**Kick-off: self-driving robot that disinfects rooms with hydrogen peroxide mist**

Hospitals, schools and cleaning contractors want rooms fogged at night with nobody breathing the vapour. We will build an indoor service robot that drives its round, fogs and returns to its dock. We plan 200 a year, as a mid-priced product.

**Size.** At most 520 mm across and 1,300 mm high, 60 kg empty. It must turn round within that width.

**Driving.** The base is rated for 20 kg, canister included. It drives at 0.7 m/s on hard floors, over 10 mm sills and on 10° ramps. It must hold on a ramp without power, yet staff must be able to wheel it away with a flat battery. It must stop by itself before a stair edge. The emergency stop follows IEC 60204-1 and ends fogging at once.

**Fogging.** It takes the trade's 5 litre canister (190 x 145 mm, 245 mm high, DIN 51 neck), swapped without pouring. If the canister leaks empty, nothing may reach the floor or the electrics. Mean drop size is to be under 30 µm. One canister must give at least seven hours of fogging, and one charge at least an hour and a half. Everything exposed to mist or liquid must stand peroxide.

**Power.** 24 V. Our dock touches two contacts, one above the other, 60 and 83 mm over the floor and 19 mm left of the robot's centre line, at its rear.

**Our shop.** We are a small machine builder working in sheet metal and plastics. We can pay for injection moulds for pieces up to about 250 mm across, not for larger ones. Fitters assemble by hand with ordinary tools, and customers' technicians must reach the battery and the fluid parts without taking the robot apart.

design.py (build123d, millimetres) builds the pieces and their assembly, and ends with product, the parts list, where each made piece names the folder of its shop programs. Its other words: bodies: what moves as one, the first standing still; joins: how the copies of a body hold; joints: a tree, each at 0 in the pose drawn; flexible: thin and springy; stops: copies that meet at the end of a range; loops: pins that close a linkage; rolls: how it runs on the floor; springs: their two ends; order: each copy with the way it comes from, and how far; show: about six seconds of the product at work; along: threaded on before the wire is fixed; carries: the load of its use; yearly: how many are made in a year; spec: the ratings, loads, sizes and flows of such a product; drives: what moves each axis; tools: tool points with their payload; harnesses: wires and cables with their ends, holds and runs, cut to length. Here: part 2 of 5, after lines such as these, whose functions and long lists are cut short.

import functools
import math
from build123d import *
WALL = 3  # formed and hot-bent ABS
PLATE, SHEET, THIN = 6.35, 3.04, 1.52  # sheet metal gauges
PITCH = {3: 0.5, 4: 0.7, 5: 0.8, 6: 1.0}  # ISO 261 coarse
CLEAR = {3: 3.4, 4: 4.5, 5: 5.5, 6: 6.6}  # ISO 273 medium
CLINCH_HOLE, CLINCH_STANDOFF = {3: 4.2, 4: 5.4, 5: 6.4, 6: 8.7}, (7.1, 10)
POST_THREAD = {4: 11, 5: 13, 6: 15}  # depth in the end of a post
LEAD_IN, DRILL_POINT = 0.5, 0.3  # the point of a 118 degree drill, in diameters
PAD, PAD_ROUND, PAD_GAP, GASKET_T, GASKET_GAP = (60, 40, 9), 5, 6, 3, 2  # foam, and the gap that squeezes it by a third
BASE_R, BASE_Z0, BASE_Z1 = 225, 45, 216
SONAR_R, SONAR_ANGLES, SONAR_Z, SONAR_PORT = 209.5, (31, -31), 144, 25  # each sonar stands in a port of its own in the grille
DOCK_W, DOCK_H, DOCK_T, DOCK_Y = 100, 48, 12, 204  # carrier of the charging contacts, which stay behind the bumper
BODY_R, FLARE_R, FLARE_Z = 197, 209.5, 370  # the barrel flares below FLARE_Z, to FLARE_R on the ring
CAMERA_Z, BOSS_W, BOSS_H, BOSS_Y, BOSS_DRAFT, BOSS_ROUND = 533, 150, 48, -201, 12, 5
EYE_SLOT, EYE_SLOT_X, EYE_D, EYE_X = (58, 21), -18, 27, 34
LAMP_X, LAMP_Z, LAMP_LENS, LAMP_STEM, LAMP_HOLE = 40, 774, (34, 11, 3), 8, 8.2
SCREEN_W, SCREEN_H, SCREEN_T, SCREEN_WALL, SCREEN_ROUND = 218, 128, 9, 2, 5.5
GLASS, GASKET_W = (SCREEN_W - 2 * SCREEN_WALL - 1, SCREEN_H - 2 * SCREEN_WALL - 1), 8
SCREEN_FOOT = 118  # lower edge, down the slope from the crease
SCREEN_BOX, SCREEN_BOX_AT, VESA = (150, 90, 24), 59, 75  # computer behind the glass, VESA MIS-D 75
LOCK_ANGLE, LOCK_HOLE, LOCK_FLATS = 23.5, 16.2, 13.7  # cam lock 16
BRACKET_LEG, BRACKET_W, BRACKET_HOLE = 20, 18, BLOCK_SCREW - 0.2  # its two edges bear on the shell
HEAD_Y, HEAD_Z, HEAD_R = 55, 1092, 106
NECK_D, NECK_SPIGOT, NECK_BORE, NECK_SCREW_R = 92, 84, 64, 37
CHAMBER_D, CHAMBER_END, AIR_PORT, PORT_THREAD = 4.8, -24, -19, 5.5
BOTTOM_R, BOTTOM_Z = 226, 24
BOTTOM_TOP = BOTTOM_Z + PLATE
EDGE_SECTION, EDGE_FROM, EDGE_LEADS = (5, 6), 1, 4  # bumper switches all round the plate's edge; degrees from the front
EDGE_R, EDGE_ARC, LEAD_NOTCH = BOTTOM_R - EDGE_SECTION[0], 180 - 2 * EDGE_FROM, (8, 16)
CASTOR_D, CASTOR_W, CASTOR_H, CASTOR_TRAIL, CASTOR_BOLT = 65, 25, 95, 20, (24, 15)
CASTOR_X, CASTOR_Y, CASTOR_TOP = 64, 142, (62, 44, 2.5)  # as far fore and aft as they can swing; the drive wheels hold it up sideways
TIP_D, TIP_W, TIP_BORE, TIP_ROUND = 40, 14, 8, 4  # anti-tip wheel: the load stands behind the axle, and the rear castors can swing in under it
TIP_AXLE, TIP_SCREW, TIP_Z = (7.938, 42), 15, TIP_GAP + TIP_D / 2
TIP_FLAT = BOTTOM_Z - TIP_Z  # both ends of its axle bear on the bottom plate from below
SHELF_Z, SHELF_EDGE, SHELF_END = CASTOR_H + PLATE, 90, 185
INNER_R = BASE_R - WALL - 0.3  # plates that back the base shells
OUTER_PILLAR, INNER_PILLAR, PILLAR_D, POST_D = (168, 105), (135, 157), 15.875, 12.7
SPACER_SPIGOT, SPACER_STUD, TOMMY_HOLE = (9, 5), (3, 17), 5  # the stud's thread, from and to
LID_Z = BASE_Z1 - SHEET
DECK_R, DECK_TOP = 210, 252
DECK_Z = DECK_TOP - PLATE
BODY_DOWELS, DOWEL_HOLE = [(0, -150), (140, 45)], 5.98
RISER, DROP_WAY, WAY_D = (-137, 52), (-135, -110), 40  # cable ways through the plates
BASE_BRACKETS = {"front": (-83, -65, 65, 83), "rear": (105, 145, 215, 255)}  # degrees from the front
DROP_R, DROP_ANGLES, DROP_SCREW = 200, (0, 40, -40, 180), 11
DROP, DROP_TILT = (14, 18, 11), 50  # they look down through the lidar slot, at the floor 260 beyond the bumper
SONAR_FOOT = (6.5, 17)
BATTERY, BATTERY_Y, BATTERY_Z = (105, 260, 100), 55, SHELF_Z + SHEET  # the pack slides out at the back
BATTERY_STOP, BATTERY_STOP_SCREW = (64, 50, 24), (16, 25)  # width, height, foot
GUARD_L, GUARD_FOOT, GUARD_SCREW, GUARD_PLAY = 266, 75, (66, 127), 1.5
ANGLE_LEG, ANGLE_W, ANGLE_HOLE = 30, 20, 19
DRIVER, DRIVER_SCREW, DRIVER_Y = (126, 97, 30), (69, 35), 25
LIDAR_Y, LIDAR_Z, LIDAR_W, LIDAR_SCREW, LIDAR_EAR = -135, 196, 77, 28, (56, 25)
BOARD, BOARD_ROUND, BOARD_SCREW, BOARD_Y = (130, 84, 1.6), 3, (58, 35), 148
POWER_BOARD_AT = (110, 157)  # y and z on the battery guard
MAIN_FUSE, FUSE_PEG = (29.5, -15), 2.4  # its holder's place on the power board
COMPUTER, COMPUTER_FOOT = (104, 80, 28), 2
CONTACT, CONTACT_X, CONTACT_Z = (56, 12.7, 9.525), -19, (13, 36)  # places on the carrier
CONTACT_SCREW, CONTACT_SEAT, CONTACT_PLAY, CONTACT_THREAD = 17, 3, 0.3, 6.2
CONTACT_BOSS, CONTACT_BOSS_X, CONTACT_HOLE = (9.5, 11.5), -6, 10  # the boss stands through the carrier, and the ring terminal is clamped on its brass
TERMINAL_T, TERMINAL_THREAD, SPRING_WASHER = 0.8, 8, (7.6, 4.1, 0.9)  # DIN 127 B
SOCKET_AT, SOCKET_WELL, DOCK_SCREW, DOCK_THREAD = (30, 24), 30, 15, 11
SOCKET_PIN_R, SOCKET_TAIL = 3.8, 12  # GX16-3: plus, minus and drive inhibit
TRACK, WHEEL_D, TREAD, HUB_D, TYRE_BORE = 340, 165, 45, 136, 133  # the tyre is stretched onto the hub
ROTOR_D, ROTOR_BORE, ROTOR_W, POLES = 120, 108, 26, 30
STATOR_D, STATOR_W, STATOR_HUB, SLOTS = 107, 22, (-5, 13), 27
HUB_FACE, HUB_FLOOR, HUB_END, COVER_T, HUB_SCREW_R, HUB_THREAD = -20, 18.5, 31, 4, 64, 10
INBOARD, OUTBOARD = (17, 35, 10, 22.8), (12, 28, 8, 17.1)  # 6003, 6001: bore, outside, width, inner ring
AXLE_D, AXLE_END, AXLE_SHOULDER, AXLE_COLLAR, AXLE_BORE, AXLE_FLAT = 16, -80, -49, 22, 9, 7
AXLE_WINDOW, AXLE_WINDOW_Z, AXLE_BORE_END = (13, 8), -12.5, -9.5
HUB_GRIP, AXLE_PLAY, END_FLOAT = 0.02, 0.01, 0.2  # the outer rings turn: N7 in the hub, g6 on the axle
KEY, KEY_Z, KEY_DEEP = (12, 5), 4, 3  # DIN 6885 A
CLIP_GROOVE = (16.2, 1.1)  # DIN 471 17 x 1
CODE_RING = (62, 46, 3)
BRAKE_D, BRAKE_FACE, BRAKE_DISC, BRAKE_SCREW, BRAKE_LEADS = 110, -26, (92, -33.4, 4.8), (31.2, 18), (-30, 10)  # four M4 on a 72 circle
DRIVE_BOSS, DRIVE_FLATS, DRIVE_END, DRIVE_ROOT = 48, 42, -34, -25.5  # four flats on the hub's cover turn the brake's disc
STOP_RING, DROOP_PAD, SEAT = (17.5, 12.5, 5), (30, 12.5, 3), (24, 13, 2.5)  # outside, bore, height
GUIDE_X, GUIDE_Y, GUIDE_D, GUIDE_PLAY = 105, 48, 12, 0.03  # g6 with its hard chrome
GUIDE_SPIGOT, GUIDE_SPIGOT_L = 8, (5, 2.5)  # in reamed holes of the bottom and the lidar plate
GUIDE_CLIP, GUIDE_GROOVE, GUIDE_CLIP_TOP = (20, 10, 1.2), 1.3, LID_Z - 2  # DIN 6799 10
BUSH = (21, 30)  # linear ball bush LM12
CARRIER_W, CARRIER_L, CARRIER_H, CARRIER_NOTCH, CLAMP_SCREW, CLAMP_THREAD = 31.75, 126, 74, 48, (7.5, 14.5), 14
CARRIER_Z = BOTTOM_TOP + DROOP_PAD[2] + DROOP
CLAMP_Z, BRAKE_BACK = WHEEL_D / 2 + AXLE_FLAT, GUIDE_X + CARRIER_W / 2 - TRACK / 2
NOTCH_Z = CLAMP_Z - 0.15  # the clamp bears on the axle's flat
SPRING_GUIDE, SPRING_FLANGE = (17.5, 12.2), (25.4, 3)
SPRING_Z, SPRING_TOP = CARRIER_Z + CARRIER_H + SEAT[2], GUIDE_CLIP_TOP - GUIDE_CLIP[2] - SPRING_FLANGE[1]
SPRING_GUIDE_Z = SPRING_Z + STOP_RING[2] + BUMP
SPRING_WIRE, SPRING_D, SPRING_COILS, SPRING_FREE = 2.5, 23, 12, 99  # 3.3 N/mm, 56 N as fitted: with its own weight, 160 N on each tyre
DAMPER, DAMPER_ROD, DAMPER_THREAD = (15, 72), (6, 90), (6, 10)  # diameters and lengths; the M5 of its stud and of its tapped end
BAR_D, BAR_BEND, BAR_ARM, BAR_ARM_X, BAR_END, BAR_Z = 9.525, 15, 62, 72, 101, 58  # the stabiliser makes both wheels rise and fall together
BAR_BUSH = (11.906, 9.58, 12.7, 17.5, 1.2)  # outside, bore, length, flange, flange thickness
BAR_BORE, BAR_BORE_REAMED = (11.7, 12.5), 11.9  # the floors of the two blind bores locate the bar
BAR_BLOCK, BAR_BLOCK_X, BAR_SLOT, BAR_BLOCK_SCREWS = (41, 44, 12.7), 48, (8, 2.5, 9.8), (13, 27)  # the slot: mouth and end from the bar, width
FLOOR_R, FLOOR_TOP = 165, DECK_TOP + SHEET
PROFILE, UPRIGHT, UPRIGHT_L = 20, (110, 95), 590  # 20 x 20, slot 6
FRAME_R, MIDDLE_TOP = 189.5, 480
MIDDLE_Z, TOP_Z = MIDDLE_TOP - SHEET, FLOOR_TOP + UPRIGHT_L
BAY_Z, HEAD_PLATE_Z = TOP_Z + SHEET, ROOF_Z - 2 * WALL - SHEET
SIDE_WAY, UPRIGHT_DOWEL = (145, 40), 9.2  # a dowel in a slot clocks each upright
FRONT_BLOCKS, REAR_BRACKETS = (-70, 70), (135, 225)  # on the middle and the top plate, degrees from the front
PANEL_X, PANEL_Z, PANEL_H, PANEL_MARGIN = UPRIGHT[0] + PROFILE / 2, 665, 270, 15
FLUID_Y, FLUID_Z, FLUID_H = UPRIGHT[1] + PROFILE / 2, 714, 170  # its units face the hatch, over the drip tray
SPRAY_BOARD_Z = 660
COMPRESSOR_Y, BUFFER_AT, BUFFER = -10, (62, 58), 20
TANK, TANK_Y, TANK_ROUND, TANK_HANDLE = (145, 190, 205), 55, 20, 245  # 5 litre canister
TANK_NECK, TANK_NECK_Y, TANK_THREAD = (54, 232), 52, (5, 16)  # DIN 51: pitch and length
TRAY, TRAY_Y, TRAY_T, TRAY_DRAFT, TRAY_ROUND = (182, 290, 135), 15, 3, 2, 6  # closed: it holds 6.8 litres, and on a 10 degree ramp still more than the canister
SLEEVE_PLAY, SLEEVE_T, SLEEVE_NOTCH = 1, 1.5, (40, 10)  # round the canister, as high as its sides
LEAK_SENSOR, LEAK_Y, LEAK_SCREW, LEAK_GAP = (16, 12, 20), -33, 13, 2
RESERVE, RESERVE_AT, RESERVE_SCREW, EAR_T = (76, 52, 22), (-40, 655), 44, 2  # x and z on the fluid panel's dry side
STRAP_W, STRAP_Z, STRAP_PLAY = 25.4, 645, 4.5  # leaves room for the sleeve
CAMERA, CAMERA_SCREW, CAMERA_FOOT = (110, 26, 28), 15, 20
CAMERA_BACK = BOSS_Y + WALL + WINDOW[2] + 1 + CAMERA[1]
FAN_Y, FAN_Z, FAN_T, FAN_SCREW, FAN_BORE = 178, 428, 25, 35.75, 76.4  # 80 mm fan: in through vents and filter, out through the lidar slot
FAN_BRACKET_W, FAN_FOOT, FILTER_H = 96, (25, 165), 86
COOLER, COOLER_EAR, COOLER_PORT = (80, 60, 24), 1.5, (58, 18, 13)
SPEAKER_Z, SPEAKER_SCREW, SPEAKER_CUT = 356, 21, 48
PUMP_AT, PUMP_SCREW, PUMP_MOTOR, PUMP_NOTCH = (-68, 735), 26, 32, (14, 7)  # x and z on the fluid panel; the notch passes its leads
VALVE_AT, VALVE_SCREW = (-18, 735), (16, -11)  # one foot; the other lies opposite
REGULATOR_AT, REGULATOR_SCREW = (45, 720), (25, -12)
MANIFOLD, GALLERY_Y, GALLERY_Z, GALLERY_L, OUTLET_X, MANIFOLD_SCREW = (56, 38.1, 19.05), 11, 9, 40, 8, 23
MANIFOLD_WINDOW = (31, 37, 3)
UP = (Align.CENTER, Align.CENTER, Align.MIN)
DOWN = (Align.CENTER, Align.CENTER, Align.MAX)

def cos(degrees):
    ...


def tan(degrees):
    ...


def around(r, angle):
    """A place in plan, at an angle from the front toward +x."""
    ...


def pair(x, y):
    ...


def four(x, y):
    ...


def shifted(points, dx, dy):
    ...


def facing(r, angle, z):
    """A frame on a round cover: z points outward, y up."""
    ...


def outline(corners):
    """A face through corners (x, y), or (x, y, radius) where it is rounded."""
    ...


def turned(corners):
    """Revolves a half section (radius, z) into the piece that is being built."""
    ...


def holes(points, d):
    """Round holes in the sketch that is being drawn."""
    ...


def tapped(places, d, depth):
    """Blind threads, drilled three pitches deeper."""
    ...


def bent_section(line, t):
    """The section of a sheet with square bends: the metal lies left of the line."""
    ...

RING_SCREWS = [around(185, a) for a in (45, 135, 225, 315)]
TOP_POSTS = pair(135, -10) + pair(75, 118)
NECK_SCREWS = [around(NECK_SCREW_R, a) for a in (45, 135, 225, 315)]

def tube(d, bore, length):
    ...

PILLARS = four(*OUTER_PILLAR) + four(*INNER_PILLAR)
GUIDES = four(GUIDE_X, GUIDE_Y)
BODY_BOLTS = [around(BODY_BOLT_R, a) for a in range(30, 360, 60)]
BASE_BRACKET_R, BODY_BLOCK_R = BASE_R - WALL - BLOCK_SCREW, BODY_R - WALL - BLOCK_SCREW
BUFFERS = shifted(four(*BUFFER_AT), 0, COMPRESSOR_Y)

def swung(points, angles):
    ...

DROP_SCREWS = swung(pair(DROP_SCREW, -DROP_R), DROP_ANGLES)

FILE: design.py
def make_lidar_plate():
    with BuildPart() as plate:
        with BuildSketch():
            Circle(INNER_R)
            holes(PILLARS, CLEAR[6])
            holes(GUIDES, GUIDE_SPIGOT)
            holes(pair(GUIDE_X, 0), CLEAR[5])
            holes([RISER, DROP_WAY], WAY_D)
            holes(shifted(four(*LIDAR_EAR), 0, LIDAR_Y), CLINCH_HOLE[4])
            holes([around(BASE_BRACKET_R, a) for angles in BASE_BRACKETS.values() for a in angles], CLEAR[4])
            with Locations((0, LIDAR_Y)):
                RectangleRounded(LIDAR_W + 2, LIDAR_W + 2, 12, mode=Mode.SUBTRACT)
        extrude(amount=SHEET)
    return plate.part


def make_deck():
    with BuildPart() as plate:
        with BuildSketch():
            Circle(DECK_R)
            holes(four(*OUTER_PILLAR), CLEAR[6])
            holes(BODY_BOLTS, CLINCH_HOLE[6])
            holes(BODY_DOWELS, DOWEL_HOLE)
            holes(RING_SCREWS, 4)
            holes(DROP_SCREWS, 3)
            holes([RISER], WAY_D)
            holes(four(*UPRIGHT) + BUFFERS, 12)  # room for the screw heads under the body's floor
        extrude(amount=PLATE)
    return plate.part


def bar_section(d, length, bore=0):
    r, c = d / 2, LEAD_IN
    return [(bore / 2, length), (r - c, length), (r, length - c), (r, c), (r - c, 0), (bore / 2, 0)]


def spacer(d, length):
    with BuildPart() as piece:
        turned(bar_section(d, length, CLEAR[6]))
    return piece.part


def pillar(section, thread):
    with BuildPart() as piece:
        turned(section)
        tapped([Pos(0, 0, section[0][1]), Rot(180, 0, 0)], thread, POST_THREAD[thread])
    return piece.part


def spacer_ends():
    """The outline from each end to the bar: a stud for castor plate and pillar, a spigot for the bottom plate."""
    r, spigot, c, top = PILLAR_D / 2, SPACER_SPIGOT[0] / 2, LEAD_IN, CASTOR_H - BOTTOM_TOP
    tip, foot = top + SPACER_STUD[1], -SPACER_SPIGOT[1]
    return [(2.2, tip), (3, tip - 0.8), (3, top), (r - c, top), (r, top - c)], [(spigot - c, foot), (spigot, foot + c), (spigot, 0), (r - c, 0), (r, c)]


def make_castor_spacer():
    upper, lower = spacer_ends()
    with BuildPart() as piece:
        turned([(0, upper[0][1])] + upper + lower[::-1] + [(0, lower[0][1])])
        tapped([Pos(0, 0, lower[0][1]) * Rot(180, 0, 0)], 6, POST_THREAD[6])
    return piece.part


TIP_THREADS = [Pos(0, TIP_FLAT, z) * Rot(-90, 0, 0) for z in (TIP_SCREW, -TIP_SCREW)]


def make_anti_tip_axle():
    d, length = TIP_AXLE
    with BuildPart() as axle:
        turned(shifted(bar_section(d, length), 0, -length / 2))
        with Locations(*[(0, TIP_FLAT, side * (TIP_W + length) / 2) for side in (1, -1)]):
            Box(d, d, length, align=(Align.CENTER, Align.MIN, Align.CENTER), mode=Mode.SUBTRACT)
        tapped(TIP_THREADS, 4, d)
    return axle.part


def make_slot_post():
    return spacer(POST_D, DECK_Z - BASE_Z1)


TOMMY_SEAT = facing(PILLAR_D / 2, 0, (LID_Z - SHELF_Z) / 2)


def make_pillar():
    with BuildPart() as piece:
        add(pillar(bar_section(PILLAR_D, LID_Z - SHELF_Z), 6))
        with Locations(TOMMY_SEAT):  # for the bar that tightens it
            Hole(TOMMY_HOLE / 2)
    return piece.part


def make_top_post():
    return pillar(bar_section(POST_D, HEAD_PLATE_Z - BAY_Z), 4)


def guide_ends(stock=0):
    """The outline from each end, over its spigot, to the ground shaft."""
    r, spigot, c, top = (GUIDE_D - GUIDE_PLAY) / 2 + stock, (GUIDE_SPIGOT - 0.04) / 2, LEAD_IN, LID_Z - BOTTOM_TOP
    foot, tip = -GUIDE_SPIGOT_L[0], top + GUIDE_SPIGOT_L[1]
    return ([(spigot - c, tip), (spigot, tip - c), (spigot, top), (r - c - stock, top), (r, top - c - stock)],
            [(spigot - c, foot), (spigot, foot + c), (spigot, 0), (r - c - stock, 0), (r, c + stock)])


def make_guide_post():
    upper, lower = guide_ends()
    with BuildPart() as post:
        turned([(0, upper[0][1])] + upper + lower[::-1] + [(0, lower[0][1])])
        with BuildSketch(Plane.XY.offset(GUIDE_CLIP_TOP - BOTTOM_TOP)):
            Circle(GUIDE_D)
            Circle(GUIDE_CLIP[1] / 2, mode=Mode.SUBTRACT)
        extrude(amount=-GUIDE_GROOVE, mode=Mode.SUBTRACT)
        tapped([Pos(0, 0, upper[0][1]), Pos(0, 0, lower[0][1]) * Rot(180, 0, 0)], 5, POST_THREAD[5])
    return post.part


def spring_guide_section():
    sleeve, flange, under = SPRING_GUIDE[0] / 2, SPRING_FLANGE[0] / 2, SPRING_TOP - SPRING_GUIDE_Z
    return [(sleeve - LEAD_IN, 0), (sleeve, LEAD_IN), (sleeve, under), (flange, under), (flange, under + SPRING_FLANGE[1])]


def make_spring_guide():
    """Keeps the spring straight and on its post; its lower end is the upper stop."""
    rows, bore = spring_guide_section(), SPRING_GUIDE[1] / 2
    with BuildPart() as guide:
        turned(rows + [(bore, rows[-1][1]), (bore, 0)])
    return guide.part


def make_suspension_spring():
    return tube(SPRING_D, SPRING_D - 2 * SPRING_WIRE, SPRING_TOP - SPRING_Z)


def make_stop_ring():
    return tube(*STOP_RING)


def make_droop_pad():
    return tube(*DROOP_PAD)


def axle_seat():
    """Open at the top, where the clamp bears on the axle."""
    with BuildSketch(Plane.YZ, mode=Mode.PRIVATE) as seat:
        with Locations((0, WHEEL_D / 2 - CARRIER_Z + AXLE_D / 2)):
            SlotCenterToCenter(AXLE_D, AXLE_D, rotation=90)
    return seat.sketch


CARRIER_HOLES = {d: shifted(points, 0, WHEEL_D / 2 - CARRIER_Z) for d, points in ((CLEAR[4], four(*BRAKE_SCREW)), (BRAKE_LEADS[1], pair(BRAKE_LEADS[0], 0)))}
BAR_SEAT = facing(CARRIER_W / 2, -90, BAR_Z - CARRIER_Z)


def make_wheel_carrier():
    floor = NOTCH_Z - CARRIER_Z
    with BuildPart() as carrier:
        Box(CARRIER_W, CARRIER_L, CARRIER_H, align=UP)
        with Locations((0, GUIDE_Y), (0, -GUIDE_Y)):
            Hole(BUSH[0] / 2)
        with BuildSketch(Plane.YZ):
            for d, points in CARRIER_HOLES.items():
                with Locations(*points):
                    Circle(d / 2)
        extrude(amount=CARRIER_W, both=True, mode=Mode.SUBTRACT)
        chamfer(carrier.edges().filter_by(GeomType.CIRCLE).group_by(SortBy.RADIUS)[-1], LEAD_IN)
        bore([BAR_SEAT], *BAR_BORE)
        with Locations(BAR_SEAT):
            CounterSinkHole(BAR_BUSH[0] / 2, BAR_BUSH[0] / 2 + LEAD_IN, BAR_BORE_REAMED, 90)
        with Locations((0, 0, floor)):
            Box(CARRIER_W, CARRIER_NOTCH, CARRIER_H, align=UP, mode=Mode.SUBTRACT)
        extrude(axle_seat(), CARRIER_W, both=True, mode=Mode.SUBTRACT)
        tapped([Pos(x, y, floor) for x, y in four(*CLAMP_SCREW)], 6, CLAMP_THREAD)
    return carrier.part


def make_stabiliser():
    """Its two ends lie on the x axis."""
    half = [(BAR_END, 0), (BAR_ARM_X, 0), (BAR_ARM_X, -BAR_ARM)]
    with BuildPart() as bar:
        with BuildLine():
            FilletPolyline(*[(-x, y) for x, y in half], *half[::-1], radius=BAR_BEND)
        with BuildSketch(Plane.YZ.offset(-BAR_END)):
            Circle(BAR_D / 2)
        sweep()
        chamfer(bar.faces().filter_by(GeomType.PLANE).edges(), LEAD_IN)
    return bar.part


BAR_BLOCK_HOLES = [Pos(x, BAR_BLOCK[1], BAR_BLOCK[2] / 2) * Rot(-90, 0, 0) for x in BAR_BLOCK_SCREWS]


def make_stabiliser_block():
    """Lies on its side: x runs backward from the bar, y up. The bar turns and slides in the slot."""
    mouth, end, width = BAR_SLOT
    with BuildPart() as block:
        with BuildSketch():
            with Locations((-mouth, 0)):
                RectangleRounded(*BAR_BLOCK[:2], 2, align=Align.MIN)
            with Locations((-mouth, BAR_Z - BOTTOM_TOP)):
                SlotCenterToCenter(2 * (mouth + end), width, mode=Mode.SUBTRACT)
                RegularPolygon(width / 2 + 1, 4, mode=Mode.SUBTRACT)  # lead-in
        extrude(amount=BAR_BLOCK[2])
        with Locations(*BAR_BLOCK_HOLES):
            Hole(CLEAR[4] / 2)
    return block.part


def make_axle_clamp():
    with BuildPart() as clamp:
        with BuildSketch():
            RectangleRounded(31, 46, 3)
            holes(four(*CLAMP_SCREW), CLEAR[6])
            holes([(0, 0)], 5)  # for the damper's stud
        extrude(amount=PLATE)
    return clamp.part


def axle_ends(stock=0):
    """The outline from each end to the collar: ground seats for the bearings, a slip fit for stator and carrier."""
    clamp, seat, collar, c = (AXLE_D - 0.04) / 2, (INBOARD[0] - 0.04) / 2, AXLE_COLLAR / 2, LEAD_IN
    inner, outer = ((bearing[0] - AXLE_PLAY) / 2 + stock for bearing in (INBOARD, OUTBOARD))
    tip, step = HUB_FLOOR + OUTBOARD[2], HUB_FLOOR - END_FLOAT
    inboard = [(clamp - c, AXLE_END), (clamp, AXLE_END + c), (clamp, AXLE_SHOULDER), (inner, AXLE_SHOULDER + 1 + 2 * stock), (inner, HUB_FACE), (collar, HUB_FACE)]
    outboard = [(outer - c - stock, tip), (outer, tip - c - stock), (outer, step), (seat - c, step), (seat, step - c), (seat, STATOR_HUB[0]), (collar, STATOR_HUB[0])]
    return inboard, outboard


def make_axle():
    inboard, outboard = axle_ends()
    with BuildPart() as axle:
        leads_way = [(0, AXLE_BORE_END + DRILL_POINT * AXLE_BORE), (AXLE_BORE / 2, AXLE_BORE_END), (AXLE_BORE / 2, AXLE_END)]
        turned(leads_way + inboard + outboard[::-1] + [(0, outboard[0][1])])
        with BuildSketch(Plane.XY.offset(STATOR_HUB[1])):  # circlip groove
            Circle(AXLE_COLLAR / 2)
            Circle(CLIP_GROOVE[0] / 2, mode=Mode.SUBTRACT)
        extrude(amount=CLIP_GROOVE[1], mode=Mode.SUBTRACT)
        for (length, width), z, floor in ((AXLE_WINDOW, AXLE_WINDOW_Z, 0), (KEY, KEY_Z, INBOARD[0] / 2 - KEY_DEEP)):
            with BuildSketch(Plane((0, floor, z), (0, 0, 1), (0, 1, 0))):
                SlotOverall(length, width)
            extrude(amount=AXLE_COLLAR, mode=Mode.SUBTRACT)
        with Locations((0, AXLE_FLAT + AXLE_D / 2, AXLE_END)):
            Box(AXLE_D, AXLE_D, AXLE_SHOULDER - AXLE_END, align=UP, mode=Mode.SUBTRACT)
    return axle.part


HUB_SCREWS = [around(HUB_SCREW_R, a) for a in range(0, 360, 60)]


def hub_shell_section():
    """The inside from the mouth, the outside from the boss."""
    rotor, seat, c = ROTOR_D / 2, (OUTBOARD[1] - HUB_GRIP) / 2, LEAD_IN
    bed, relief = HUB_FLOOR + OUTBOARD[2], OUTBOARD[1] / 2 - 2
    inside = [(rotor + c, HUB_FACE), (rotor, HUB_FACE + c), (rotor, ROTOR_W / 2), (rotor - 3, ROTOR_W / 2), (rotor - 3, HUB_FLOOR),
              (seat + c, HUB_FLOOR), (seat, HUB_FLOOR + c), (seat, bed), (relief, bed), (relief, bed + 1.5)]
    outside = [(18, HUB_END), (35, TREAD / 2), (HUB_D / 2 - 1, TREAD / 2), (HUB_D / 2, TREAD / 2 - 1), (HUB_D / 2, HUB_FACE)]
    return inside, outside


def make_hub_shell():
    inside, outside = hub_shell_section()
    with BuildPart() as shell:
        turned(inside + [(0, inside[-1][1]), (0, HUB_END)] + outside)
        tapped([Pos(x, y, HUB_FACE) * Rot(180, 0, 0) for x, y in HUB_SCREWS], 4, HUB_THREAD)
    return shell.part


def hub_cover_section():
    """The bore and the rim from the spigot's side, and the back from the boss."""
    spigot, seat, c = (ROTOR_D - 0.06) / 2, (INBOARD[1] - HUB_GRIP) / 2, LEAD_IN
    top, bed, back = HUB_FACE + 2, HUB_FACE - INBOARD[2], HUB_FACE - COVER_T
    lip, pilot, boss = INBOARD[1] / 2 - 3, (CODE_RING[1] - 0.1) / 2, DRIVE_BOSS / 2  # the pilot centres the code ring
    bore = [(seat + c, top + 2), (seat, top + 2 - c), (seat, bed), (lip, bed), (lip, DRIVE_END)]
    rim = [(pilot - c, top + 2), (pilot, top + 2 - c), (pilot, top), (spigot - c, top), (spigot, top - c), (spigot, HUB_FACE), (HUB_D / 2, HUB_FACE), (HUB_D / 2, back)]
    return bore, rim, [(boss - c, DRIVE_END), (boss, DRIVE_END + c), (boss, back)]


def make_hub_cover():
    bore, rim, back = hub_cover_section()
    with BuildPart() as cover:
        turned(bore + back + rim[::-1])
        with BuildSketch(Plane.XY.offset(DRIVE_END)):
            Circle(DRIVE_BOSS)
            Rectangle(DRIVE_FLATS, DRIVE_FLATS, mode=Mode.SUBTRACT)
        extrude(amount=DRIVE_ROOT - DRIVE_END, mode=Mode.SUBTRACT)
        with Locations(*[(x, y, HUB_FACE) for x, y in HUB_SCREWS]):
            Hole(CLEAR[4] / 2)
    return cover.part


def make_tyre():
    bore = TYRE_BORE / 2
    with BuildPart() as tyre:
        with BuildSketch(Plane.XZ) as section:
            with BuildLine():
                Polyline((WHEEL_D / 2 - 2, -TREAD / 2), (bore, -TREAD / 2), (bore, TREAD / 2), (WHEEL_D / 2 - 2, TREAD / 2))
                ThreePointArc((WHEEL_D / 2 - 2, TREAD / 2), (WHEEL_D / 2, 0), (WHEEL_D / 2 - 2, -TREAD / 2))
            make_face()
            fillet(section.vertices().group_by(Axis.X)[-1], 6)
        revolve(axis=Axis.Z)
    return tyre.part


def hat(half, high, foot):
    """The line of a hat section that stands on its feet; half and high are inside sizes."""
    return [(-foot, 0), (-half, 0), (-half, high), (half, high), (half, 0), (foot, 0)]


def drill_sheet(plane, *patterns):
    """Holes through the flange that lies at this plane; each pattern is (places, diameter)."""
    with BuildSketch(mode=Mode.PRIVATE) as sketch:
        for points, d in patterns:
            with Locations(*points):
                Circle(d / 2)
    extrude(plane * sketch.sketch, SHEET + 1, both=True, mode=Mode.SUBTRACT)


GUARD_X = BATTERY[0] / 2 + GUARD_PLAY
GUARD_LINE = hat(GUARD_X, BATTERY[2] + GUARD_PLAY, GUARD_FOOT)
BATTERY_STOP_LINE = [(0, BATTERY_STOP[1]), (0, 0), (BATTERY_STOP[2], 0)]
LIDAR_LINE = hat(LIDAR_W / 2 + 2.5, LID_Z - LIDAR_Z, LIDAR_EAR[0] + 10)
STRAP_LINE = hat(TANK[0] / 2 + STRAP_PLAY, FLUID_Y + THIN - TANK_Y + TANK[1] / 2 + STRAP_PLAY, PANEL_X)
SCREEN_LINE = hat(SCREEN_BOX[0] / 2 + 3, SCREEN_BOX[2] - GASKET_GAP - SCREEN_WALL - WALL, SCREEN_BOX[0] / 2 + 21)
ANGLE_LINE = [(0, ANGLE_LEG), (0, 0), (ANGLE_LEG, 0)]
SHELL_LINE = [(0, BRACKET_LEG), (0, 0), (BRACKET_LEG, 0)]
SONAR_LINE = [(0, SONAR_Z - SHELF_Z + 13), (0, 0), (SONAR_FOOT[1] + 8, 0)]
CAMERA_LINE = [(0, CAMERA_Z - MIDDLE_TOP + 10), (0, 0), (CAMERA_FOOT + 9, 0)]
FAN_LINE = [(0, MIDDLE_Z - SPEAKER_Z + 30), (0, 0), (FAN_Y + THIN - FAN_FOOT[1] + 9, 0)]


def make_battery_guard():
    posts = shifted(four(*BOARD_SCREW), POWER_BOARD_AT[0] - BATTERY_Y, POWER_BOARD_AT[1] - BATTERY_Z)
    with BuildPart() as guard:
        extrude(bent_section(GUARD_LINE, THIN), GUARD_L / 2, both=True)
        drill_sheet(Plane.XY, (four(*GUARD_SCREW), CLEAR[4]))
        drill_sheet(Plane.YZ.offset(-GUARD_X), (posts, CLINCH_STANDOFF[0]))
    return guard.part


def make_battery_stop():
    with BuildPart() as stop:
        extrude(bent_section(BATTERY_STOP_LINE, SHEET), BATTERY_STOP[0] / 2, both=True)
        drill_sheet(Plane.XY, (four(*BATTERY_STOP_SCREW)[::2], CLEAR[5]))
    return stop.part


def make_foam_pad():
    with BuildPart() as pad:
        with BuildSketch():
            RectangleRounded(*PAD[:2], PAD_ROUND)
        extrude(amount=PAD[2])
    return pad.part


def make_lidar_bracket():
    with BuildPart() as bracket:
        extrude(bent_section(LIDAR_LINE, THIN), LIDAR_W / 2, both=True)
        drill_sheet(Plane.XY, (four(*LIDAR_EAR), CLEAR[4]))
        drill_sheet(Plane.XY.offset(LIDAR_LINE[2][1]), (four(LIDAR_SCREW, LIDAR_SCREW), CLEAR[3]))
    return bracket.part


def make_angle_bracket():
    with BuildPart() as bracket:
        extrude(bent_section(ANGLE_LINE, SHEET), ANGLE_W / 2, both=True)
        drill_sheet(Plane.XY, ([(ANGLE_HOLE, 0)], CLEAR[5]))
        drill_sheet(Plane.YZ, ([(0, ANGLE_HOLE)], CLINCH_HOLE[5]))
    return bracket.part


def make_shell_bracket():
    with BuildPart() as bracket:
        extrude(bent_section(SHELL_LINE, THIN), BRACKET_W / 2, both=True)
        drill_sheet(Plane.XY, ([(BRACKET_HOLE, 0)], CLINCH_HOLE[4]))
        drill_sheet(Plane.YZ, ([(0, BRACKET_HOLE)], CLINCH_HOLE[4]))
    return bracket.part


def make_sonar_bracket():
    with BuildPart() as bracket:
        extrude(bent_section(SONAR_LINE, THIN), 13, both=True)
        drill_sheet(Plane.XY, ([(SONAR_FOOT[1], side * SONAR_FOOT[0]) for side in (1, -1)], CLEAR[4]))
        drill_sheet(Plane.YZ, ([(0, SONAR_Z - SHELF_Z)], LOCK_HOLE))
    return bracket.part


CONTACTS = [(CONTACT_X, y) for y in CONTACT_Z]
CONTACT_HOLES = shifted(CONTACTS, CONTACT_BOSS_X, 0)
CONTACT_SCREWS = [p for middle in CONTACTS for p in shifted(pair(CONTACT_SCREW, 0), *middle)]
DOCK_THREADS = [Pos(x, DOCK_H, DOCK_T / 2) * Rot(-90, 0, 0) for x in (DOCK_SCREW, -DOCK_SCREW)]


def contact_seats():
    with BuildSketch(mode=Mode.PRIVATE) as sketch:
        with Locations(*CONTACTS):
            SlotOverall(CONTACT[0] + CONTACT_PLAY, CONTACT[1] + CONTACT_PLAY)
    return sketch.sketch


def make_contact_carrier():
    """Lies on its back: z points out of the robot, y up."""
    with BuildPart() as carrier:
        Box(DOCK_W, DOCK_H, DOCK_T, align=(Align.CENTER, Align.MIN, Align.MIN))
        extrude(Pos(0, 0, DOCK_T) * contact_seats(), -CONTACT_SEAT, mode=Mode.SUBTRACT)
        with Locations(*CONTACT_SCREWS):
            Hole(CLEAR[4] / 2)
        with Locations(*CONTACT_HOLES):
            Hole(CONTACT_HOLE / 2)
        with Locations((*SOCKET_AT, DOCK_T)):  # GX16 socket, with room for its plug
            CounterBoreHole(LOCK_HOLE / 2, SOCKET_WELL / 2, DOCK_T - WALL)
        tapped(DOCK_THREADS, 4, DOCK_THREAD)
    return carrier.part


def make_charging_contact():
    with BuildPart() as contact:
        with BuildSketch():
            SlotOverall(*CONTACT[:2])
        extrude(amount=CONTACT[2])
        rod(Pos(CONTACT_BOSS_X, 0) * FLIP, *CONTACT_BOSS)
        tapped([Pos(*p) * FLIP for p in pair(CONTACT_SCREW, 0)], 4, CONTACT_THREAD)
        tapped([Pos(CONTACT_BOSS_X, 0, -CONTACT_BOSS[1]) * FLIP], 4, TERMINAL_THREAD)
    return contact.part


def board():
    with BuildPart() as pcb:
        with BuildSketch():
            RectangleRounded(*BOARD[:2], BOARD_ROUND)
            holes(four(*BOARD_SCREW), 4.3)
        extrude(amount=BOARD[2])
    return pcb.part


def make_power_board():
    with BuildPart() as pcb:
        add(board())
        with Locations(MAIN_FUSE):
            Hole(FUSE_PEG / 2)
    return pcb.part


def make_sensor_board():
    return board()


def make_spray_board():
    return board()


# ======================================================================== body frame and fluid parts

SIDE_WAYS = pair(*SIDE_WAY)
MIDDLE_SCREWS = four(UPRIGHT[0], UPRIGHT[1] - PROFILE / 2 - ANGLE_HOLE)
SHELL_SCREWS = [around(BODY_BLOCK_R, a) for a in FRONT_BLOCKS + REAR_BRACKETS]
CAMERA_FEET = pair(CAMERA_SCREW, CAMERA_BACK + CAMERA_FOOT)

UPRIGHT_DOWELS = four(UPRIGHT[0] - UPRIGHT_DOWEL, UPRIGHT[1])
TRAY_CORNER = (TANK_ROUND + 5) * cos(45) - TANK_ROUND  # from the lines of the tray's sides to a post's middle; negative, as it lies inside them, off the rounded corner
TRAY_POSTS = shifted(four(TRAY[0] / 2 + TRAY_CORNER, TRAY[1] / 2 + TRAY_CORNER), 0, TRAY_Y)
LEAK_X = -TRAY[0] / 2 - LEAK_GAP - LEAK_SENSOR[1] / 2
LEAK_SCREWS = [(LEAK_X, LEAK_Y + side * LEAK_SCREW) for side in (1, -1)]
LEDGE_HOLE = facing(PROFILE / 2, 0, MIDDLE_Z - ANGLE_HOLE - FLOOR_TOP)


def make_floor_plate():
    with BuildPart() as plate:
        with BuildSketch():
            Circle(FLOOR_R)
            holes(BODY_BOLTS + BUFFERS, CLEAR[6])
            holes(BODY_DOWELS, 6.2)
            holes(four(*UPRIGHT), CLEAR[5])
            holes(UPRIGHT_DOWELS, DOWEL_HOLE)
            with Locations((RISER[0] - WAY_D / 2, RISER[1])):
                SlotCenterToCenter(WAY_D, WAY_D + 10, mode=Mode.SUBTRACT)
        extrude(amount=SHEET)
    return plate.part


def profile_outline():
    """20 x 20 with four slots of 6."""
    h = PROFILE / 2
    half = [(h, h - 1), (h, 3.1), (h - 1.6, 3.1), (h - 1.6, 5.5), (h - 3.4, 5.5), (h - 6, 2.9)]
    side = [(x, -y) for x, y in half] + half[::-1]
    return [(round(x, 3), round(y, 3)) for x, y in swung(side, (0, 90, 180, 270))]


def make_upright():
    with BuildPart() as upright:
        with BuildSketch():
            Polygon(*profile_outline(), align=None)
            Circle((5 - PITCH[5]) / 2, mode=Mode.SUBTRACT)
        extrude(amount=UPRIGHT_L)
        tapped([Pos(0, 0, UPRIGHT_L), Rot(180, 0, 0)], 5, POST_THREAD[5])
        with Locations(LEDGE_HOLE):
            Hole(CLEAR[5] / 2)
    return upright.part


def make_middle_plate():
    with BuildPart() as plate:
        with BuildSketch():
            Circle(FRAME_R)
            with Locations(*four(*UPRIGHT)):
                RectangleRounded(PROFILE + 0.6, PROFILE + 0.6, 1.5, mode=Mode.SUBTRACT)
            holes(SIDE_WAYS, WAY_D)
            holes(TRAY_POSTS + LEAK_SCREWS, CLINCH_HOLE[4])
            holes(MIDDLE_SCREWS, CLINCH_HOLE[5])
            holes(SHELL_SCREWS + pair(*FAN_FOOT) + CAMERA_FEET, CLEAR[4])
        extrude(amount=SHEET)
    return plate.part


def make_top_plate():
    with BuildPart() as plate:
        with BuildSketch():
            Circle(FRAME_R)
            with Locations((0, HEAD_Y)):
                RectangleRounded(*MANIFOLD_WINDOW, mode=Mode.SUBTRACT)
            holes(SIDE_WAYS, WAY_D)
            holes(four(*UPRIGHT), CLEAR[5])
            holes(pair(MANIFOLD_SCREW, HEAD_Y), CLINCH_HOLE[4])
            holes(SHELL_SCREWS + TOP_POSTS, CLEAR[4])
        extrude(amount=SHEET)
    return plate.part


def make_head_plate():
    half = [(148, -22, 8), (148, 30, 8), (86, 128, 8)]
    with BuildPart() as plate:
        with BuildSketch():
            add(outline(half + [(-x, y, r) for x, y, r in half[::-1]]))
            holes([(0, HEAD_Y)], NECK_BORE - 4)
            holes(TOP_POSTS + shifted(NECK_SCREWS, 0, HEAD_Y), CLEAR[4])
        extrude(amount=SHEET)
    return plate.part


def panel_screws(span, high):
    return four(span, high / 2 - PANEL_MARGIN)


def side_panel(span, high, z, *patterns):
    """Joins two uprights, span to each side of its middle, which stands at the height z; each pattern is (places, diameter)."""
    with BuildPart() as panel:
        with BuildSketch():
            RectangleRounded(2 * span + PROFILE, high, 5)
            holes(panel_screws(span, high), CLEAR[5])
            for points, d in patterns:
                holes(shifted(points, 0, -z), d)
        extrude(amount=SHEET)
    return panel.part


SPRAY_BOARD_POSTS = shifted(four(*BOARD_SCREW), 0, SPRAY_BOARD_Z)
PUMP_SCREWS = shifted(pair(PUMP_SCREW, 0), *PUMP_AT)
RESERVE_SCREWS = shifted(pair(RESERVE_SCREW, 0), *RESERVE_AT)
VALVE_FEET, REGULATOR_FEET = four(*VALVE_SCREW)[::3], four(*REGULATOR_SCREW)[::3]
FLUID_SCREWS = [(x - u, z + v) for (x, z), feet in ((VALVE_AT, VALVE_FEET), (REGULATOR_AT, REGULATOR_FEET)) for u, v in feet]  # the units face the hatch


def make_electric_panel():
    return side_panel(UPRIGHT[1], PANEL_H, PANEL_Z, (SPRAY_BOARD_POSTS, CLINCH_HOLE[4]))


def make_fluid_panel():
    with BuildPart() as panel:
        add(side_panel(UPRIGHT[0], FLUID_H, FLUID_Z, ([PUMP_AT], PUMP_MOTOR + 1), (PUMP_SCREWS, CLINCH_HOLE[3]), (FLUID_SCREWS, CLINCH_HOLE[4]),
                       (RESERVE_SCREWS, CLINCH_HOLE[4])))
        with BuildSketch():
            with Locations((PUMP_AT[0], PUMP_AT[1] - FLUID_Z + PUMP_MOTOR / 2)):
                SlotOverall(*PUMP_NOTCH, rotation=90)
        extrude(amount=SHEET, mode=Mode.SUBTRACT)
    return panel.part


def make_camera_bracket():
    with BuildPart() as bracket:
        extrude(bent_section(CAMERA_LINE, THIN), CAMERA_SCREW + 10, both=True)
        drill_sheet(Plane.XY, ([(CAMERA_FOOT, side * CAMERA_SCREW) for side in (1, -1)], CLINCH_HOLE[4]))
        drill_sheet(Plane.YZ, (pair(CAMERA_SCREW, CAMERA_Z - MIDDLE_TOP), CLEAR[3]))
    return bracket.part


def make_fan_bracket():
    """Hangs upside down under the middle plate."""
    fan, speaker = MIDDLE_Z - FAN_Z, MIDDLE_Z - SPEAKER_Z
    with BuildPart() as bracket:
        extrude(bent_section(FAN_LINE, THIN), FAN_BRACKET_W / 2, both=True)
        drill_sheet(Plane.XY, ([(FAN_Y + THIN - FAN_FOOT[1], side * FAN_FOOT[0]) for side in (1, -1)], CLINCH_HOLE[4]))
        drill_sheet(Plane.YZ, ([(0, fan)], FAN_BORE), (shifted(four(FAN_SCREW, FAN_SCREW), 0, fan), CLINCH_HOLE[4]),
                    ([(0, speaker)], SPEAKER_CUT), (shifted(four(SPEAKER_SCREW, SPEAKER_SCREW), 0, speaker), CLINCH_HOLE[3]))
    return bracket.part


def make_screen_bracket():
    with BuildPart() as bracket:
        extrude(bent_section(SCREEN_LINE, THIN), SCREEN_BOX[1] / 2, both=True)
        drill_sheet(Plane.XY.offset(SCREEN_LINE[2][1]), (four(VESA / 2, VESA / 2), CLEAR[4]), ([(0, 0)], WAY_D))
    return bracket.part


def make_tank_strap():
    with BuildPart() as strap:
        extrude(bent_section(STRAP_LINE, THIN), STRAP_W / 2, both=True)
        drill_sheet(Plane.XY, (pair(UPRIGHT[0], 0), CLEAR[5]))
    return strap.part


def tray_body(wall=0, high=TRAY[2]):
    with BuildPart() as body:
        with BuildSketch(Plane.XY.offset(wall)):
            with Locations((0, TRAY_Y)):
                RectangleRounded(TRAY[0] - 2 * wall, TRAY[1] - 2 * wall, TANK_ROUND - wall)
        extrude(amount=high - wall, taper=-TRAY_DRAFT)
        fillet(body.edges().group_by(Axis.Z)[0], TRAY_ROUND - wall)
    return body.part


def make_canister_sleeve():
    """Turns a jet from the canister's side down into the tray; the liquid leaves by the notches at its foot."""
    with BuildPart() as sleeve:
        with BuildSketch():
            for more, mode in ((SLEEVE_PLAY + SLEEVE_T, Mode.ADD), (SLEEVE_PLAY, Mode.SUBTRACT)):
                RectangleRounded(TANK[0] + 2 * more, TANK[1] + 2 * more, TANK_ROUND + more, mode=mode)
        extrude(amount=TANK[2])
        slab((0, 0, 0), SLEEVE_NOTCH[0], 2 * TANK[1], SLEEVE_NOTCH[1], mode=Mode.SUBTRACT)
    return sleeve.part


def make_drip_tray():
    with BuildPart() as tray:
        add(tray_body())
        add(tray_body(TRAY_T), mode=Mode.SUBTRACT)
    return tray.part


AIR_INLET = Pos(MANIFOLD[0] / 2, -GALLERY_Y, GALLERY_Z) * Rot(0, 90, 0)
SWITCH_PORT, LIQUID_INLET = (Pos(-MANIFOLD[0] / 2, y, GALLERY_Z) * Rot(0, -90, 0) for y in (-GALLERY_Y, GALLERY_Y))


def make_manifold():
    """Air in the front gallery, which runs through to the pressure switch; liquid in the rear one."""
    (length, _, high), core = MANIFOLD, 5 - PITCH[5]
    inlets, outlets = [AIR_INLET, SWITCH_PORT, LIQUID_INLET], [Pos(x, y, high) for x, y in four(OUTLET_X, GALLERY_Y)]
    with BuildPart() as manifold:
        Box(*MANIFOLD, align=UP)
        for places, d, depth in (([AIR_INLET], core, length), ([LIQUID_INLET], core, GALLERY_L), (outlets, core, high - GALLERY_Z - 1), (inlets + outlets, 5, PORT_THREAD)):
            bore(places, d, depth)
        with Locations(*pair(MANIFOLD_SCREW, 0)):
            Hole(CLEAR[4] / 2)
    return manifold.part


# ======================================================================== bought units

def bore(places, d, depth):
    with Locations(*places):
        Cylinder(d / 2, depth, align=DOWN, mode=Mode.SUBTRACT)


def rod(place, d, length):
    with Locations(place):
        Cylinder(d / 2, length, align=UP)


def slab(at, *size, mode=Mode.ADD):
    with Locations(at):
        Box(*size, align=UP, mode=mode)


def hexagon(flats, z, high, mode=Mode.ADD):
    with BuildSketch(Plane.XY.offset(z), mode=Mode.PRIVATE) as sketch:
        RegularPolygon(flats / 2, 6, major_radius=False)
    extrude(sketch.sketch, high, mode=mode)


TO_X, FROM_X, TO_Y, FROM_Y, FLIP = Rot(0, 90, 0), Rot(0, -90, 0), Rot(-90, 0, 0), Rot(90, 0, 0), Rot(180, 0, 0)


def make_stator():
    with BuildPart() as stator:
        with BuildSketch():
            Circle(38)
            with PolarLocations(45, SLOTS):
                Rectangle(16, 5)
            with PolarLocations(STATOR_D / 2 - 1, SLOTS):
                Rectangle(2.4, 10)
            Circle(STATOR_D / 2, mode=Mode.INTERSECT)
            Circle(32, mode=Mode.SUBTRACT)
        extrude(amount=STATOR_W / 2, both=True)
        rod(Pos(0, 0, 2), 66, 4)
        rod(Pos(0, 0, STATOR_HUB[0]), 36, STATOR_HUB[1] - STATOR_HUB[0])
        Hole(INBOARD[0] / 2)
        slab((0, INBOARD[0] / 2, STATOR_HUB[0]), KEY[1], 4.6, STATOR_W, mode=Mode.SUBTRACT)
    return stator.part


def make_winding():
    with BuildPart() as coil:
        with BuildSketch(Plane.YZ.offset(39.5)):
            RectangleRounded(8.8, STATOR_W + 7, 3)
            Rectangle(5, STATOR_W, mode=Mode.SUBTRACT)
        extrude(amount=11)
    with BuildPart() as winding:
        with PolarLocations(0, SLOTS):
            add(coil.part)
        turned([(38.5, STATOR_W / 2 + 0.8), (41, STATOR_W / 2 + 0.8), (41, STATOR_W / 2 + 2.5), (38.5, STATOR_W / 2 + 2.5)])
    return winding.part


def make_hall_board():
    with BuildPart() as pcb:
        add(tube(75, 46, BOARD[2]))
        with PolarLocations(27, 4, start_angle=45):
            Box(5, 5, BOARD[2] + 1.5, align=UP)
    return pcb.part


def make_magnet_ring():
    with BuildPart() as ring:
        with BuildSketch():
            Circle(ROTOR_D / 2 - 0.03)
            Circle(ROTOR_BORE / 2, mode=Mode.SUBTRACT)
            with PolarLocations(ROTOR_BORE / 2, POLES):
                Rectangle(5, 1, mode=Mode.SUBTRACT)
        extrude(amount=ROTOR_W / 2, both=True)
        chamfer(ring.edges().filter_by(GeomType.CIRCLE).group_by(SortBy.RADIUS)[-1], LEAD_IN)
    return ring.part


def make_code_ring():
    return tube(*CODE_RING)


def make_brake_body():
    """Magnet, springs and armature behind the disc, the friction plate before it."""
    r, (disc, z, t) = BRAKE_D / 2, BRAKE_DISC
    room, clear = disc / 2 + 1, DRIVE_BOSS / 2 + 2
    with BuildPart() as brake:
        turned([(clear, BRAKE_BACK), (r, BRAKE_BACK), (r, z - 3), (r - 2, z - 3), (r - 2, z + t + 0.1), (r, z + t + 0.1), (r, BRAKE_FACE), (clear, BRAKE_FACE),
                (clear, z + t + 0.1), (room, z + t + 0.1), (room, z - 0.1), (clear, z - 0.1)])
        bore([Pos(*p, BRAKE_BACK) * FLIP for p in four(*BRAKE_SCREW)], 4, 10)
    return brake.part


def make_brake_disc():
    d, z, t = BRAKE_DISC
    with BuildPart() as disc:
        with BuildSketch(Plane.XY.offset(z)):
            Circle(d / 2)
            RectangleRounded(DRIVE_FLATS + 0.1, DRIVE_FLATS + 0.1, 6, mode=Mode.SUBTRACT)
        extrude(amount=t)
    return disc.part


def make_bearing_ring(size, inner):
    d, outside, width, race = size
    with BuildPart() as ring:
        add(tube(race, d, width) if inner else tube(outside, race + 0.2, width))
        chamfer(ring.edges().filter_by(GeomType.CIRCLE), 0.3)
    return ring.part


def make_key():
    with BuildPart() as key:
        with BuildSketch():
            SlotOverall(*KEY)
        extrude(amount=KEY[1])
    return key.part


def make_circlip():
    with BuildPart() as clip:
        add(tube(CLIP_GROOVE[0] + 4.6, CLIP_GROOVE[0], 1))
        slab((0, -CLIP_GROOVE[0] / 2, 0), 3.3, 8, 1, mode=Mode.SUBTRACT)
    return clip.part


def make_bush():
    r, half = (BUSH[0] - 0.02) / 2, BUSH[1] / 2
    rows = [(GUIDE_D / 2 + 0.01, half), (r - 0.3, half), (r, half - 0.3), (r, 11.5), (10, 11.5), (10, 10.2), (r, 10.2)]  # the grooves key the adhesive
    with BuildPart() as bush:
        turned(rows + [(x, -z) for x, z in rows[::-1]])
    return bush.part


def make_stabiliser_bush():
    outside, inside, length, flange, t = BAR_BUSH
    with BuildPart() as bush:
        turned([(inside / 2, t), (flange / 2, t), (flange / 2, 0), (outside / 2, 0), (outside / 2, t - length + 0.8), (outside / 2 - 0.4, t - length), (inside / 2, t - length)])
    return bush.part


def make_damper_body():
    """Hangs from z = 0."""
    d, length = DAMPER
    with BuildPart() as body:
        hexagon(13, -6, 6)
        rod(Pos(0, 0, -length), d, length - 6)
        bore([Pos()], 5, DAMPER_THREAD[1])
        bore([Pos(0, 0, -length) * FLIP], DAMPER_ROD[0] + 0.1, length - DAMPER_THREAD[1] - 4)
    return body.part


def make_damper_rod():
    with BuildPart() as piston:
        hexagon(8, 0, 10)
        rod(Pos(), *DAMPER_ROD)
        rod(FLIP, 5, DAMPER_THREAD[0])
    return piston.part


def make_guide_clip():
    with BuildPart() as clip:
        add(tube(*GUIDE_CLIP))
        slab((GUIDE_CLIP[1], 0, 0), 2 * GUIDE_CLIP[1], 8.5, GUIDE_CLIP[2], mode=Mode.SUBTRACT)
    return clip.part


CASTOR_AXLE = Pos(0, CASTOR_TRAIL, CASTOR_D / 2 - CASTOR_H) * TO_X


def make_castor_top():
    with BuildPart() as top:
        with BuildSketch():
            RectangleRounded(*CASTOR_TOP[:2], 5)
            holes(four(*CASTOR_BOLT), 6.2)
        extrude(amount=-CASTOR_TOP[2])
        turned([(0, -2), (14.4, -2), (18.4, -5.9), (4, -5.9), (4, -12.1), (5.8, -12.1), (3.6, -14), (0, -14)])
    return top.part


def make_castor_fork():
    axle = CASTOR_D / 2 - CASTOR_H
    with BuildPart() as fork:
        side = [(-20, -10), (-20, -18), (CASTOR_TRAIL - 4, axle - 10, 8), (CASTOR_TRAIL + 12, axle - 10, 8), (20, -10)]
        extrude(Plane.YZ * outline(side), 17, both=True)
        slab((0, 0, -CASTOR_H), 30, 100, CASTOR_H - 12, mode=Mode.SUBTRACT)
        turned([(0, -10), (20, -10), (18.4, -6), (0, -6)])
        bore([Pos()], 8.2, 13)
        with Locations(CASTOR_AXLE):
            Cylinder(4, 37)
    return fork.part


def make_castor_wheel():
    half = [(4.1, 14.8), (11, 14.8), (11, 4), (CASTOR_D / 2 - 10, 4), (CASTOR_D / 2 - 10, CASTOR_W / 2), (CASTOR_D / 2, CASTOR_W / 2, 6)]
    with BuildPart() as wheel:
        turned(half + [(c[0], -c[1], *c[2:]) for c in half[::-1]])
    return wheel.part


def make_anti_tip_wheel():
    half = TIP_W / 2
    with BuildPart() as wheel:
        turned([(TIP_BORE / 2, half), (TIP_D / 2, half, TIP_ROUND), (TIP_D / 2, -half, TIP_ROUND), (TIP_BORE / 2, -half)])
    return wheel.part


def make_battery():
    with BuildPart() as battery:
        Box(*BATTERY, align=UP)
        fillet(battery.edges().filter_by(Axis.Y), 5)
        with BuildSketch(Plane.XY.offset(62)):  # pull strap
            with Locations((0, BATTERY[1] / 2)):
                RectangleRounded(60, 40, 14)
                RectangleRounded(57, 37, 12.5, mode=Mode.SUBTRACT)
        extrude(amount=20)
    return battery.part


DRIVER_SOCKETS = {"supply": (0, 36, 19), "stop": (0, 14, 12), "bus": (0, -38, 10),  # x, y and length
                  **{f"{side} {name}": (sign * x, y, length) for side, sign in (("left", 1), ("right", -1))
                     for name, x, y, length in (("phases", 27, 36, 16), ("signals", 49, 36, 18), ("brake", 26, -38, 8))}}


def make_motor_driver():
    """Cooled through its base."""
    with BuildPart() as driver:
        with BuildSketch():
            RectangleRounded(2 * DRIVER_SCREW[0] + 12, DRIVER[1], 3)
            holes(four(*DRIVER_SCREW), CLEAR[4])
        extrude(amount=3)
        Box(*DRIVER[:2], DRIVER[2] - 2, align=UP)
        for x, y, length in DRIVER_SOCKETS.values():
            slab((x, y, 0), length, 9, DRIVER[2])
    return driver.part


def make_computer():
    with BuildPart() as computer:
        with BuildSketch():
            RectangleRounded(*BOARD[:2], 5)
            holes(four(*BOARD_SCREW), CLEAR[4])
        extrude(amount=COMPUTER_FOOT)
        Box(*COMPUTER, align=UP)
        with Locations((0, 0, COMPUTER[2])):
            with GridLocations(8, 1, 12, 1):
                Box(5, COMPUTER[1], 5, align=DOWN, mode=Mode.SUBTRACT)
    return computer.part


def make_lidar_base():
    with BuildPart() as base:
        with BuildSketch():
            RectangleRounded(LIDAR_W, LIDAR_W, 12)
        extrude(amount=BASE_Z1 - LIDAR_Z)
        rod(Pos(0, 0, BASE_Z1 - LIDAR_Z), 20, 10)
        bore([Pos(*p) * FLIP for p in four(LIDAR_SCREW, LIDAR_SCREW)], 3, 6)
    return base.part


def make_lidar_rotor():
    with BuildPart() as rotor:
        turned([(10.05, 0.5), (35, 0.5), (34, 19, 3), (0, 19), (0, 10.05), (10.05, 10.05)])
        bore([facing(35, a, 10) for a in (-14, 14)], 11, 4)
    return rotor.part


def make_drop_sensor():
    """Hangs from z = 0, and looks down and toward -y."""
    w, length, high = DROP
    lip, heel = Vector(0, -length / 2, -3), Vector(0, (high - 3) / tan(DROP_TILT) - length / 2, -high)
    with BuildPart() as sensor:
        with BuildSketch():
            SlotOverall(2 * DROP_SCREW + 8, 8)
            holes(pair(DROP_SCREW, 0), CLEAR[3])
        extrude(amount=-2)
        extrude(Plane.YZ * outline([(lip.Y, 0), (lip.Y, lip.Z), (heel.Y, heel.Z), (length / 2, -high), (length / 2, 0)]), w / 2, both=True)
        bore([Pos((lip + heel) / 2) * Rot(180 - DROP_TILT, 0, 0)], 7, 1)
    return sensor.part


def make_sonar():
    with BuildPart() as sonar:
        turned([(0, -14), (8, -14), (8, 0), (11, 0), (11, 14, 1), (8, 14), (8, 13), (0, 13)])
    return sonar.part


def make_bumper_switch():
    with BuildPart() as edge:
        with BuildSketch(Plane.XZ.rotated((0, 0, -90))):
            with Locations((BOTTOM_R, 0)):
                Rectangle(*EDGE_SECTION, align=(Align.MAX, Align.MIN))
        revolve(axis=Axis.Z, revolution_arc=EDGE_ARC)
    return edge.part


SOCKET_PINS = [(*around(SOCKET_PIN_R, a), -SOCKET_TAIL) for a in (-90, 0, 90)]


def make_charging_socket():
    with BuildPart() as socket:
        turned([(0, -7.5), (8, -7.5), (8, -2.5), (9.5, -2.5), (9.5, 0), (8, 0), (8, 11.5), (6.6, 11.5), (6.6, 2), (0, 2)])
        for pin in SOCKET_PINS:
            rod(Pos(pin), 2, 21)
    return socket.part


def make_camera():
    """The back lies on z = 0."""
    with BuildPart() as camera:
        with BuildSketch():
            RectangleRounded(CAMERA[0], CAMERA[2], 8)
        extrude(amount=CAMERA[1])
        bore([Pos(x, 0, CAMERA[1]) for x in (EYE_SLOT_X - 18, EYE_SLOT_X, EYE_SLOT_X + 18, EYE_X)], 11, 2)
        bore([Pos(*p) * FLIP for p in pair(CAMERA_SCREW, 0)], 3, 6)
    return camera.part


def make_lamp():
    with BuildPart() as lamp:
        with BuildSketch():
            SlotOverall(*LAMP_LENS[:2])
        extrude(amount=LAMP_LENS[2])
        fillet(lamp.edges().group_by(Axis.Z)[-1], 2)
        rod(FLIP, LAMP_STEM, 14)
    return lamp.part


def make_screen():
    """The glass and its LCD lie on z = 0, the computer hangs under them."""
    y, thick = SCREEN_FOOT - SCREEN_H / 2 - SCREEN_BOX_AT, SCREEN_T - SCREEN_WALL - GASKET_GAP
    with BuildPart() as screen:
        with BuildSketch():
            RectangleRounded(*GLASS, 3)
        extrude(amount=thick)
        with BuildSketch(Plane.XY.offset(thick)):
            Rectangle(SCREEN_W - 22, SCREEN_H - 22)
        extrude(amount=-0.6, mode=Mode.SUBTRACT)
        with BuildSketch():
            with Locations((0, y)):
                RectangleRounded(*SCREEN_BOX[:2], 3)
        extrude(amount=-SCREEN_BOX[2])
        bore([Pos(*p, -SCREEN_BOX[2]) * FLIP for p in shifted(four(VESA / 2, VESA / 2), 0, y)], 4, 8)
    return screen.part


def make_compressor():
    with BuildPart() as compressor:
        with BuildSketch():
            RectangleRounded(2 * BUFFER_AT[0] + 24, 2 * BUFFER_AT[1] + 22, 10)
            holes(four(*BUFFER_AT), CLEAR[6])
        extrude(amount=3)
        slab((-30, 0, 3), 70, 50, 20)
        rod(Pos(-90, 0, 55) * TO_X, 86, 115)  # motor
        rod(Pos(20, 0, 55) * TO_X, 96, 62)  # crank case
        rod(Pos(51, 0, 90), 44, 50)  # cylinder
        for z in range(108, 136, 7):
            rod(Pos(51, 0, z), 60, 2.5)
        slab((51, 0, 138), 60, 60, 20)  # valve head
        rod(Pos(81, 0, 148) * TO_X, 12, 16)  # outlet
        rod(Pos(21, 0, 148) * FROM_X, 12, 10)
        rod(Pos(11, 0, 148) * FROM_X, 36, 26)  # intake filter
    return compressor.part


def make_buffer():
    with BuildPart() as buffer:
        Cylinder(BUFFER / 2, BUFFER, align=UP)
        bore([FLIP, Pos(0, 0, BUFFER)], 6, 6.6)
    return buffer.part


def make_dosing_pump():
    """On the panel: z points into the robot, y up."""
    with BuildPart() as pump:
        with BuildSketch():
            SlotOverall(2 * PUMP_SCREW + 9, 14)
            holes(pair(PUMP_SCREW, 0), CLEAR[3])
        extrude(amount=2.5)
        turned([(0, -52), (PUMP_MOTOR / 2, -52, 2), (PUMP_MOTOR / 2, 0), (21, 0), (21, 24, 3), (0, 24)])
        for x in (10, -10):
            rod(Pos(x, -10, 13) * FROM_Y, 8, 20)
    return pump.part


def foot_plate(points):
    """Two feet for M4 screws, under the unit that is being built."""
    x, y = points[0]
    with BuildSketch(mode=Mode.PRIVATE) as sketch:
        SlotOverall(2 * math.hypot(x, y) + 10, 10, rotation=math.degrees(math.atan2(y, x)))
        holes(points, CLEAR[4])
    extrude(sketch.sketch, EAR_T)


def make_valve():
    with BuildPart() as valve:
        Box(22, 28, 24, align=UP)
        rod(Pos(0, 0, 24), 26, 28)  # coil
        rod(Pos(0, -26, 13) * TO_Y, 10, 52)
        foot_plate(VALVE_FEET)
    return valve.part


def make_regulator():
    """On the panel: z points to the hatch, y up."""
    with BuildPart() as regulator:
        Box(40, 36, 44, align=UP)
        rod(Pos(0, 18, 24) * TO_Y, 30, 42)  # knob
        rod(Pos(0, -18, 24) * FROM_Y, 34, 62)  # bowl
        rod(Pos(0, -80, 24) * FROM_Y, 10, 12)  # automatic drain, over the tray
        bore([Pos(0, -92, 24) * FROM_Y], 4, 12)
        rod(Pos(-41, 0, 24) * TO_X, 11, 82)
        rod(Pos(-35, 7, 24) * FROM_Y, 13, 27)  # inlet
        rod(Pos(35, -7, 24) * TO_Y, 13, 27)  # outlet
        rod(Pos(0, 0, 44), 28, 10)  # gauge
        foot_plate(REGULATOR_FEET)
    return regulator.part


def make_pressure_switch():
    with BuildPart() as switch:
        hexagon(14, 0, 6)
        rod(Pos(), 13.5, 30)
        rod(FLIP, 5, 4)
    return switch.part


def make_aftercooler():
    """Lies on the fan's outlet."""
    length, width, high = COOLER
    with BuildPart() as cooler:
        with BuildSketch():
            RectangleRounded(length, length, 3.5)
            holes(four(FAN_SCREW, FAN_SCREW), CLEAR[4])
        extrude(amount=COOLER_EAR)
        Box(*COOLER, align=UP)
        with GridLocations(4, 1, 17, 1):
            Box(3.4, width - 2, high, align=UP, mode=Mode.SUBTRACT)
        x, y, z = COOLER_PORT
        for side in (1, -1):
            rod(Pos(-length / 2, side * y, z) * TO_X, 6, length)
            rod(Pos(length / 2, side * y, z) * TO_X, 12, x - length / 2)
    return cooler.part


def make_filter_mat():
    """As it lies between the fan's bracket and the rear shell."""
    with BuildPart() as mat:
        Cylinder(BODY_R - WALL, FILTER_H)
        with Locations((0, FAN_Y + THIN, 0)):
            Box(FAN_BRACKET_W, BODY_R, FILTER_H, align=(Align.CENTER, Align.MIN, Align.CENTER), mode=Mode.INTERSECT)
        bore([Pos(x, FAN_Y + THIN, z) * FROM_Y for x, z in four(FAN_SCREW, FAN_SCREW)], 9, 2.5)
    return mat.part


def tank_body(wall=0):
    with BuildPart() as body:
        with Locations((0, 0, TANK[2] / 2)):
            Box(*[size - 2 * wall for size in TANK])
        fillet(body.edges(), TANK_ROUND - wall)
        rod(Pos(0, TANK_NECK_Y, TANK[2] / 2), TANK_NECK[0] - 6 * wall, TANK_NECK[1] - TANK[2] / 2)
    return body.part


def make_tank():
    rise = TANK_HANDLE - TANK[2]
    with BuildPart() as tank:
        add(tank_body())
        with BuildSketch(Plane.YZ):
            with Locations((-36, TANK[2])):
                RectangleRounded(104, 2 * rise, 22)
                RectangleRounded(80, 2 * rise - 26, 10, mode=Mode.SUBTRACT)
        extrude(amount=11, both=True)
        add(tank_body(1.5), mode=Mode.SUBTRACT)
    return tank.part


LANCE_COUPLING, LANCE_SOCKET = (-22, -8, 20), (-22, 12, 12)
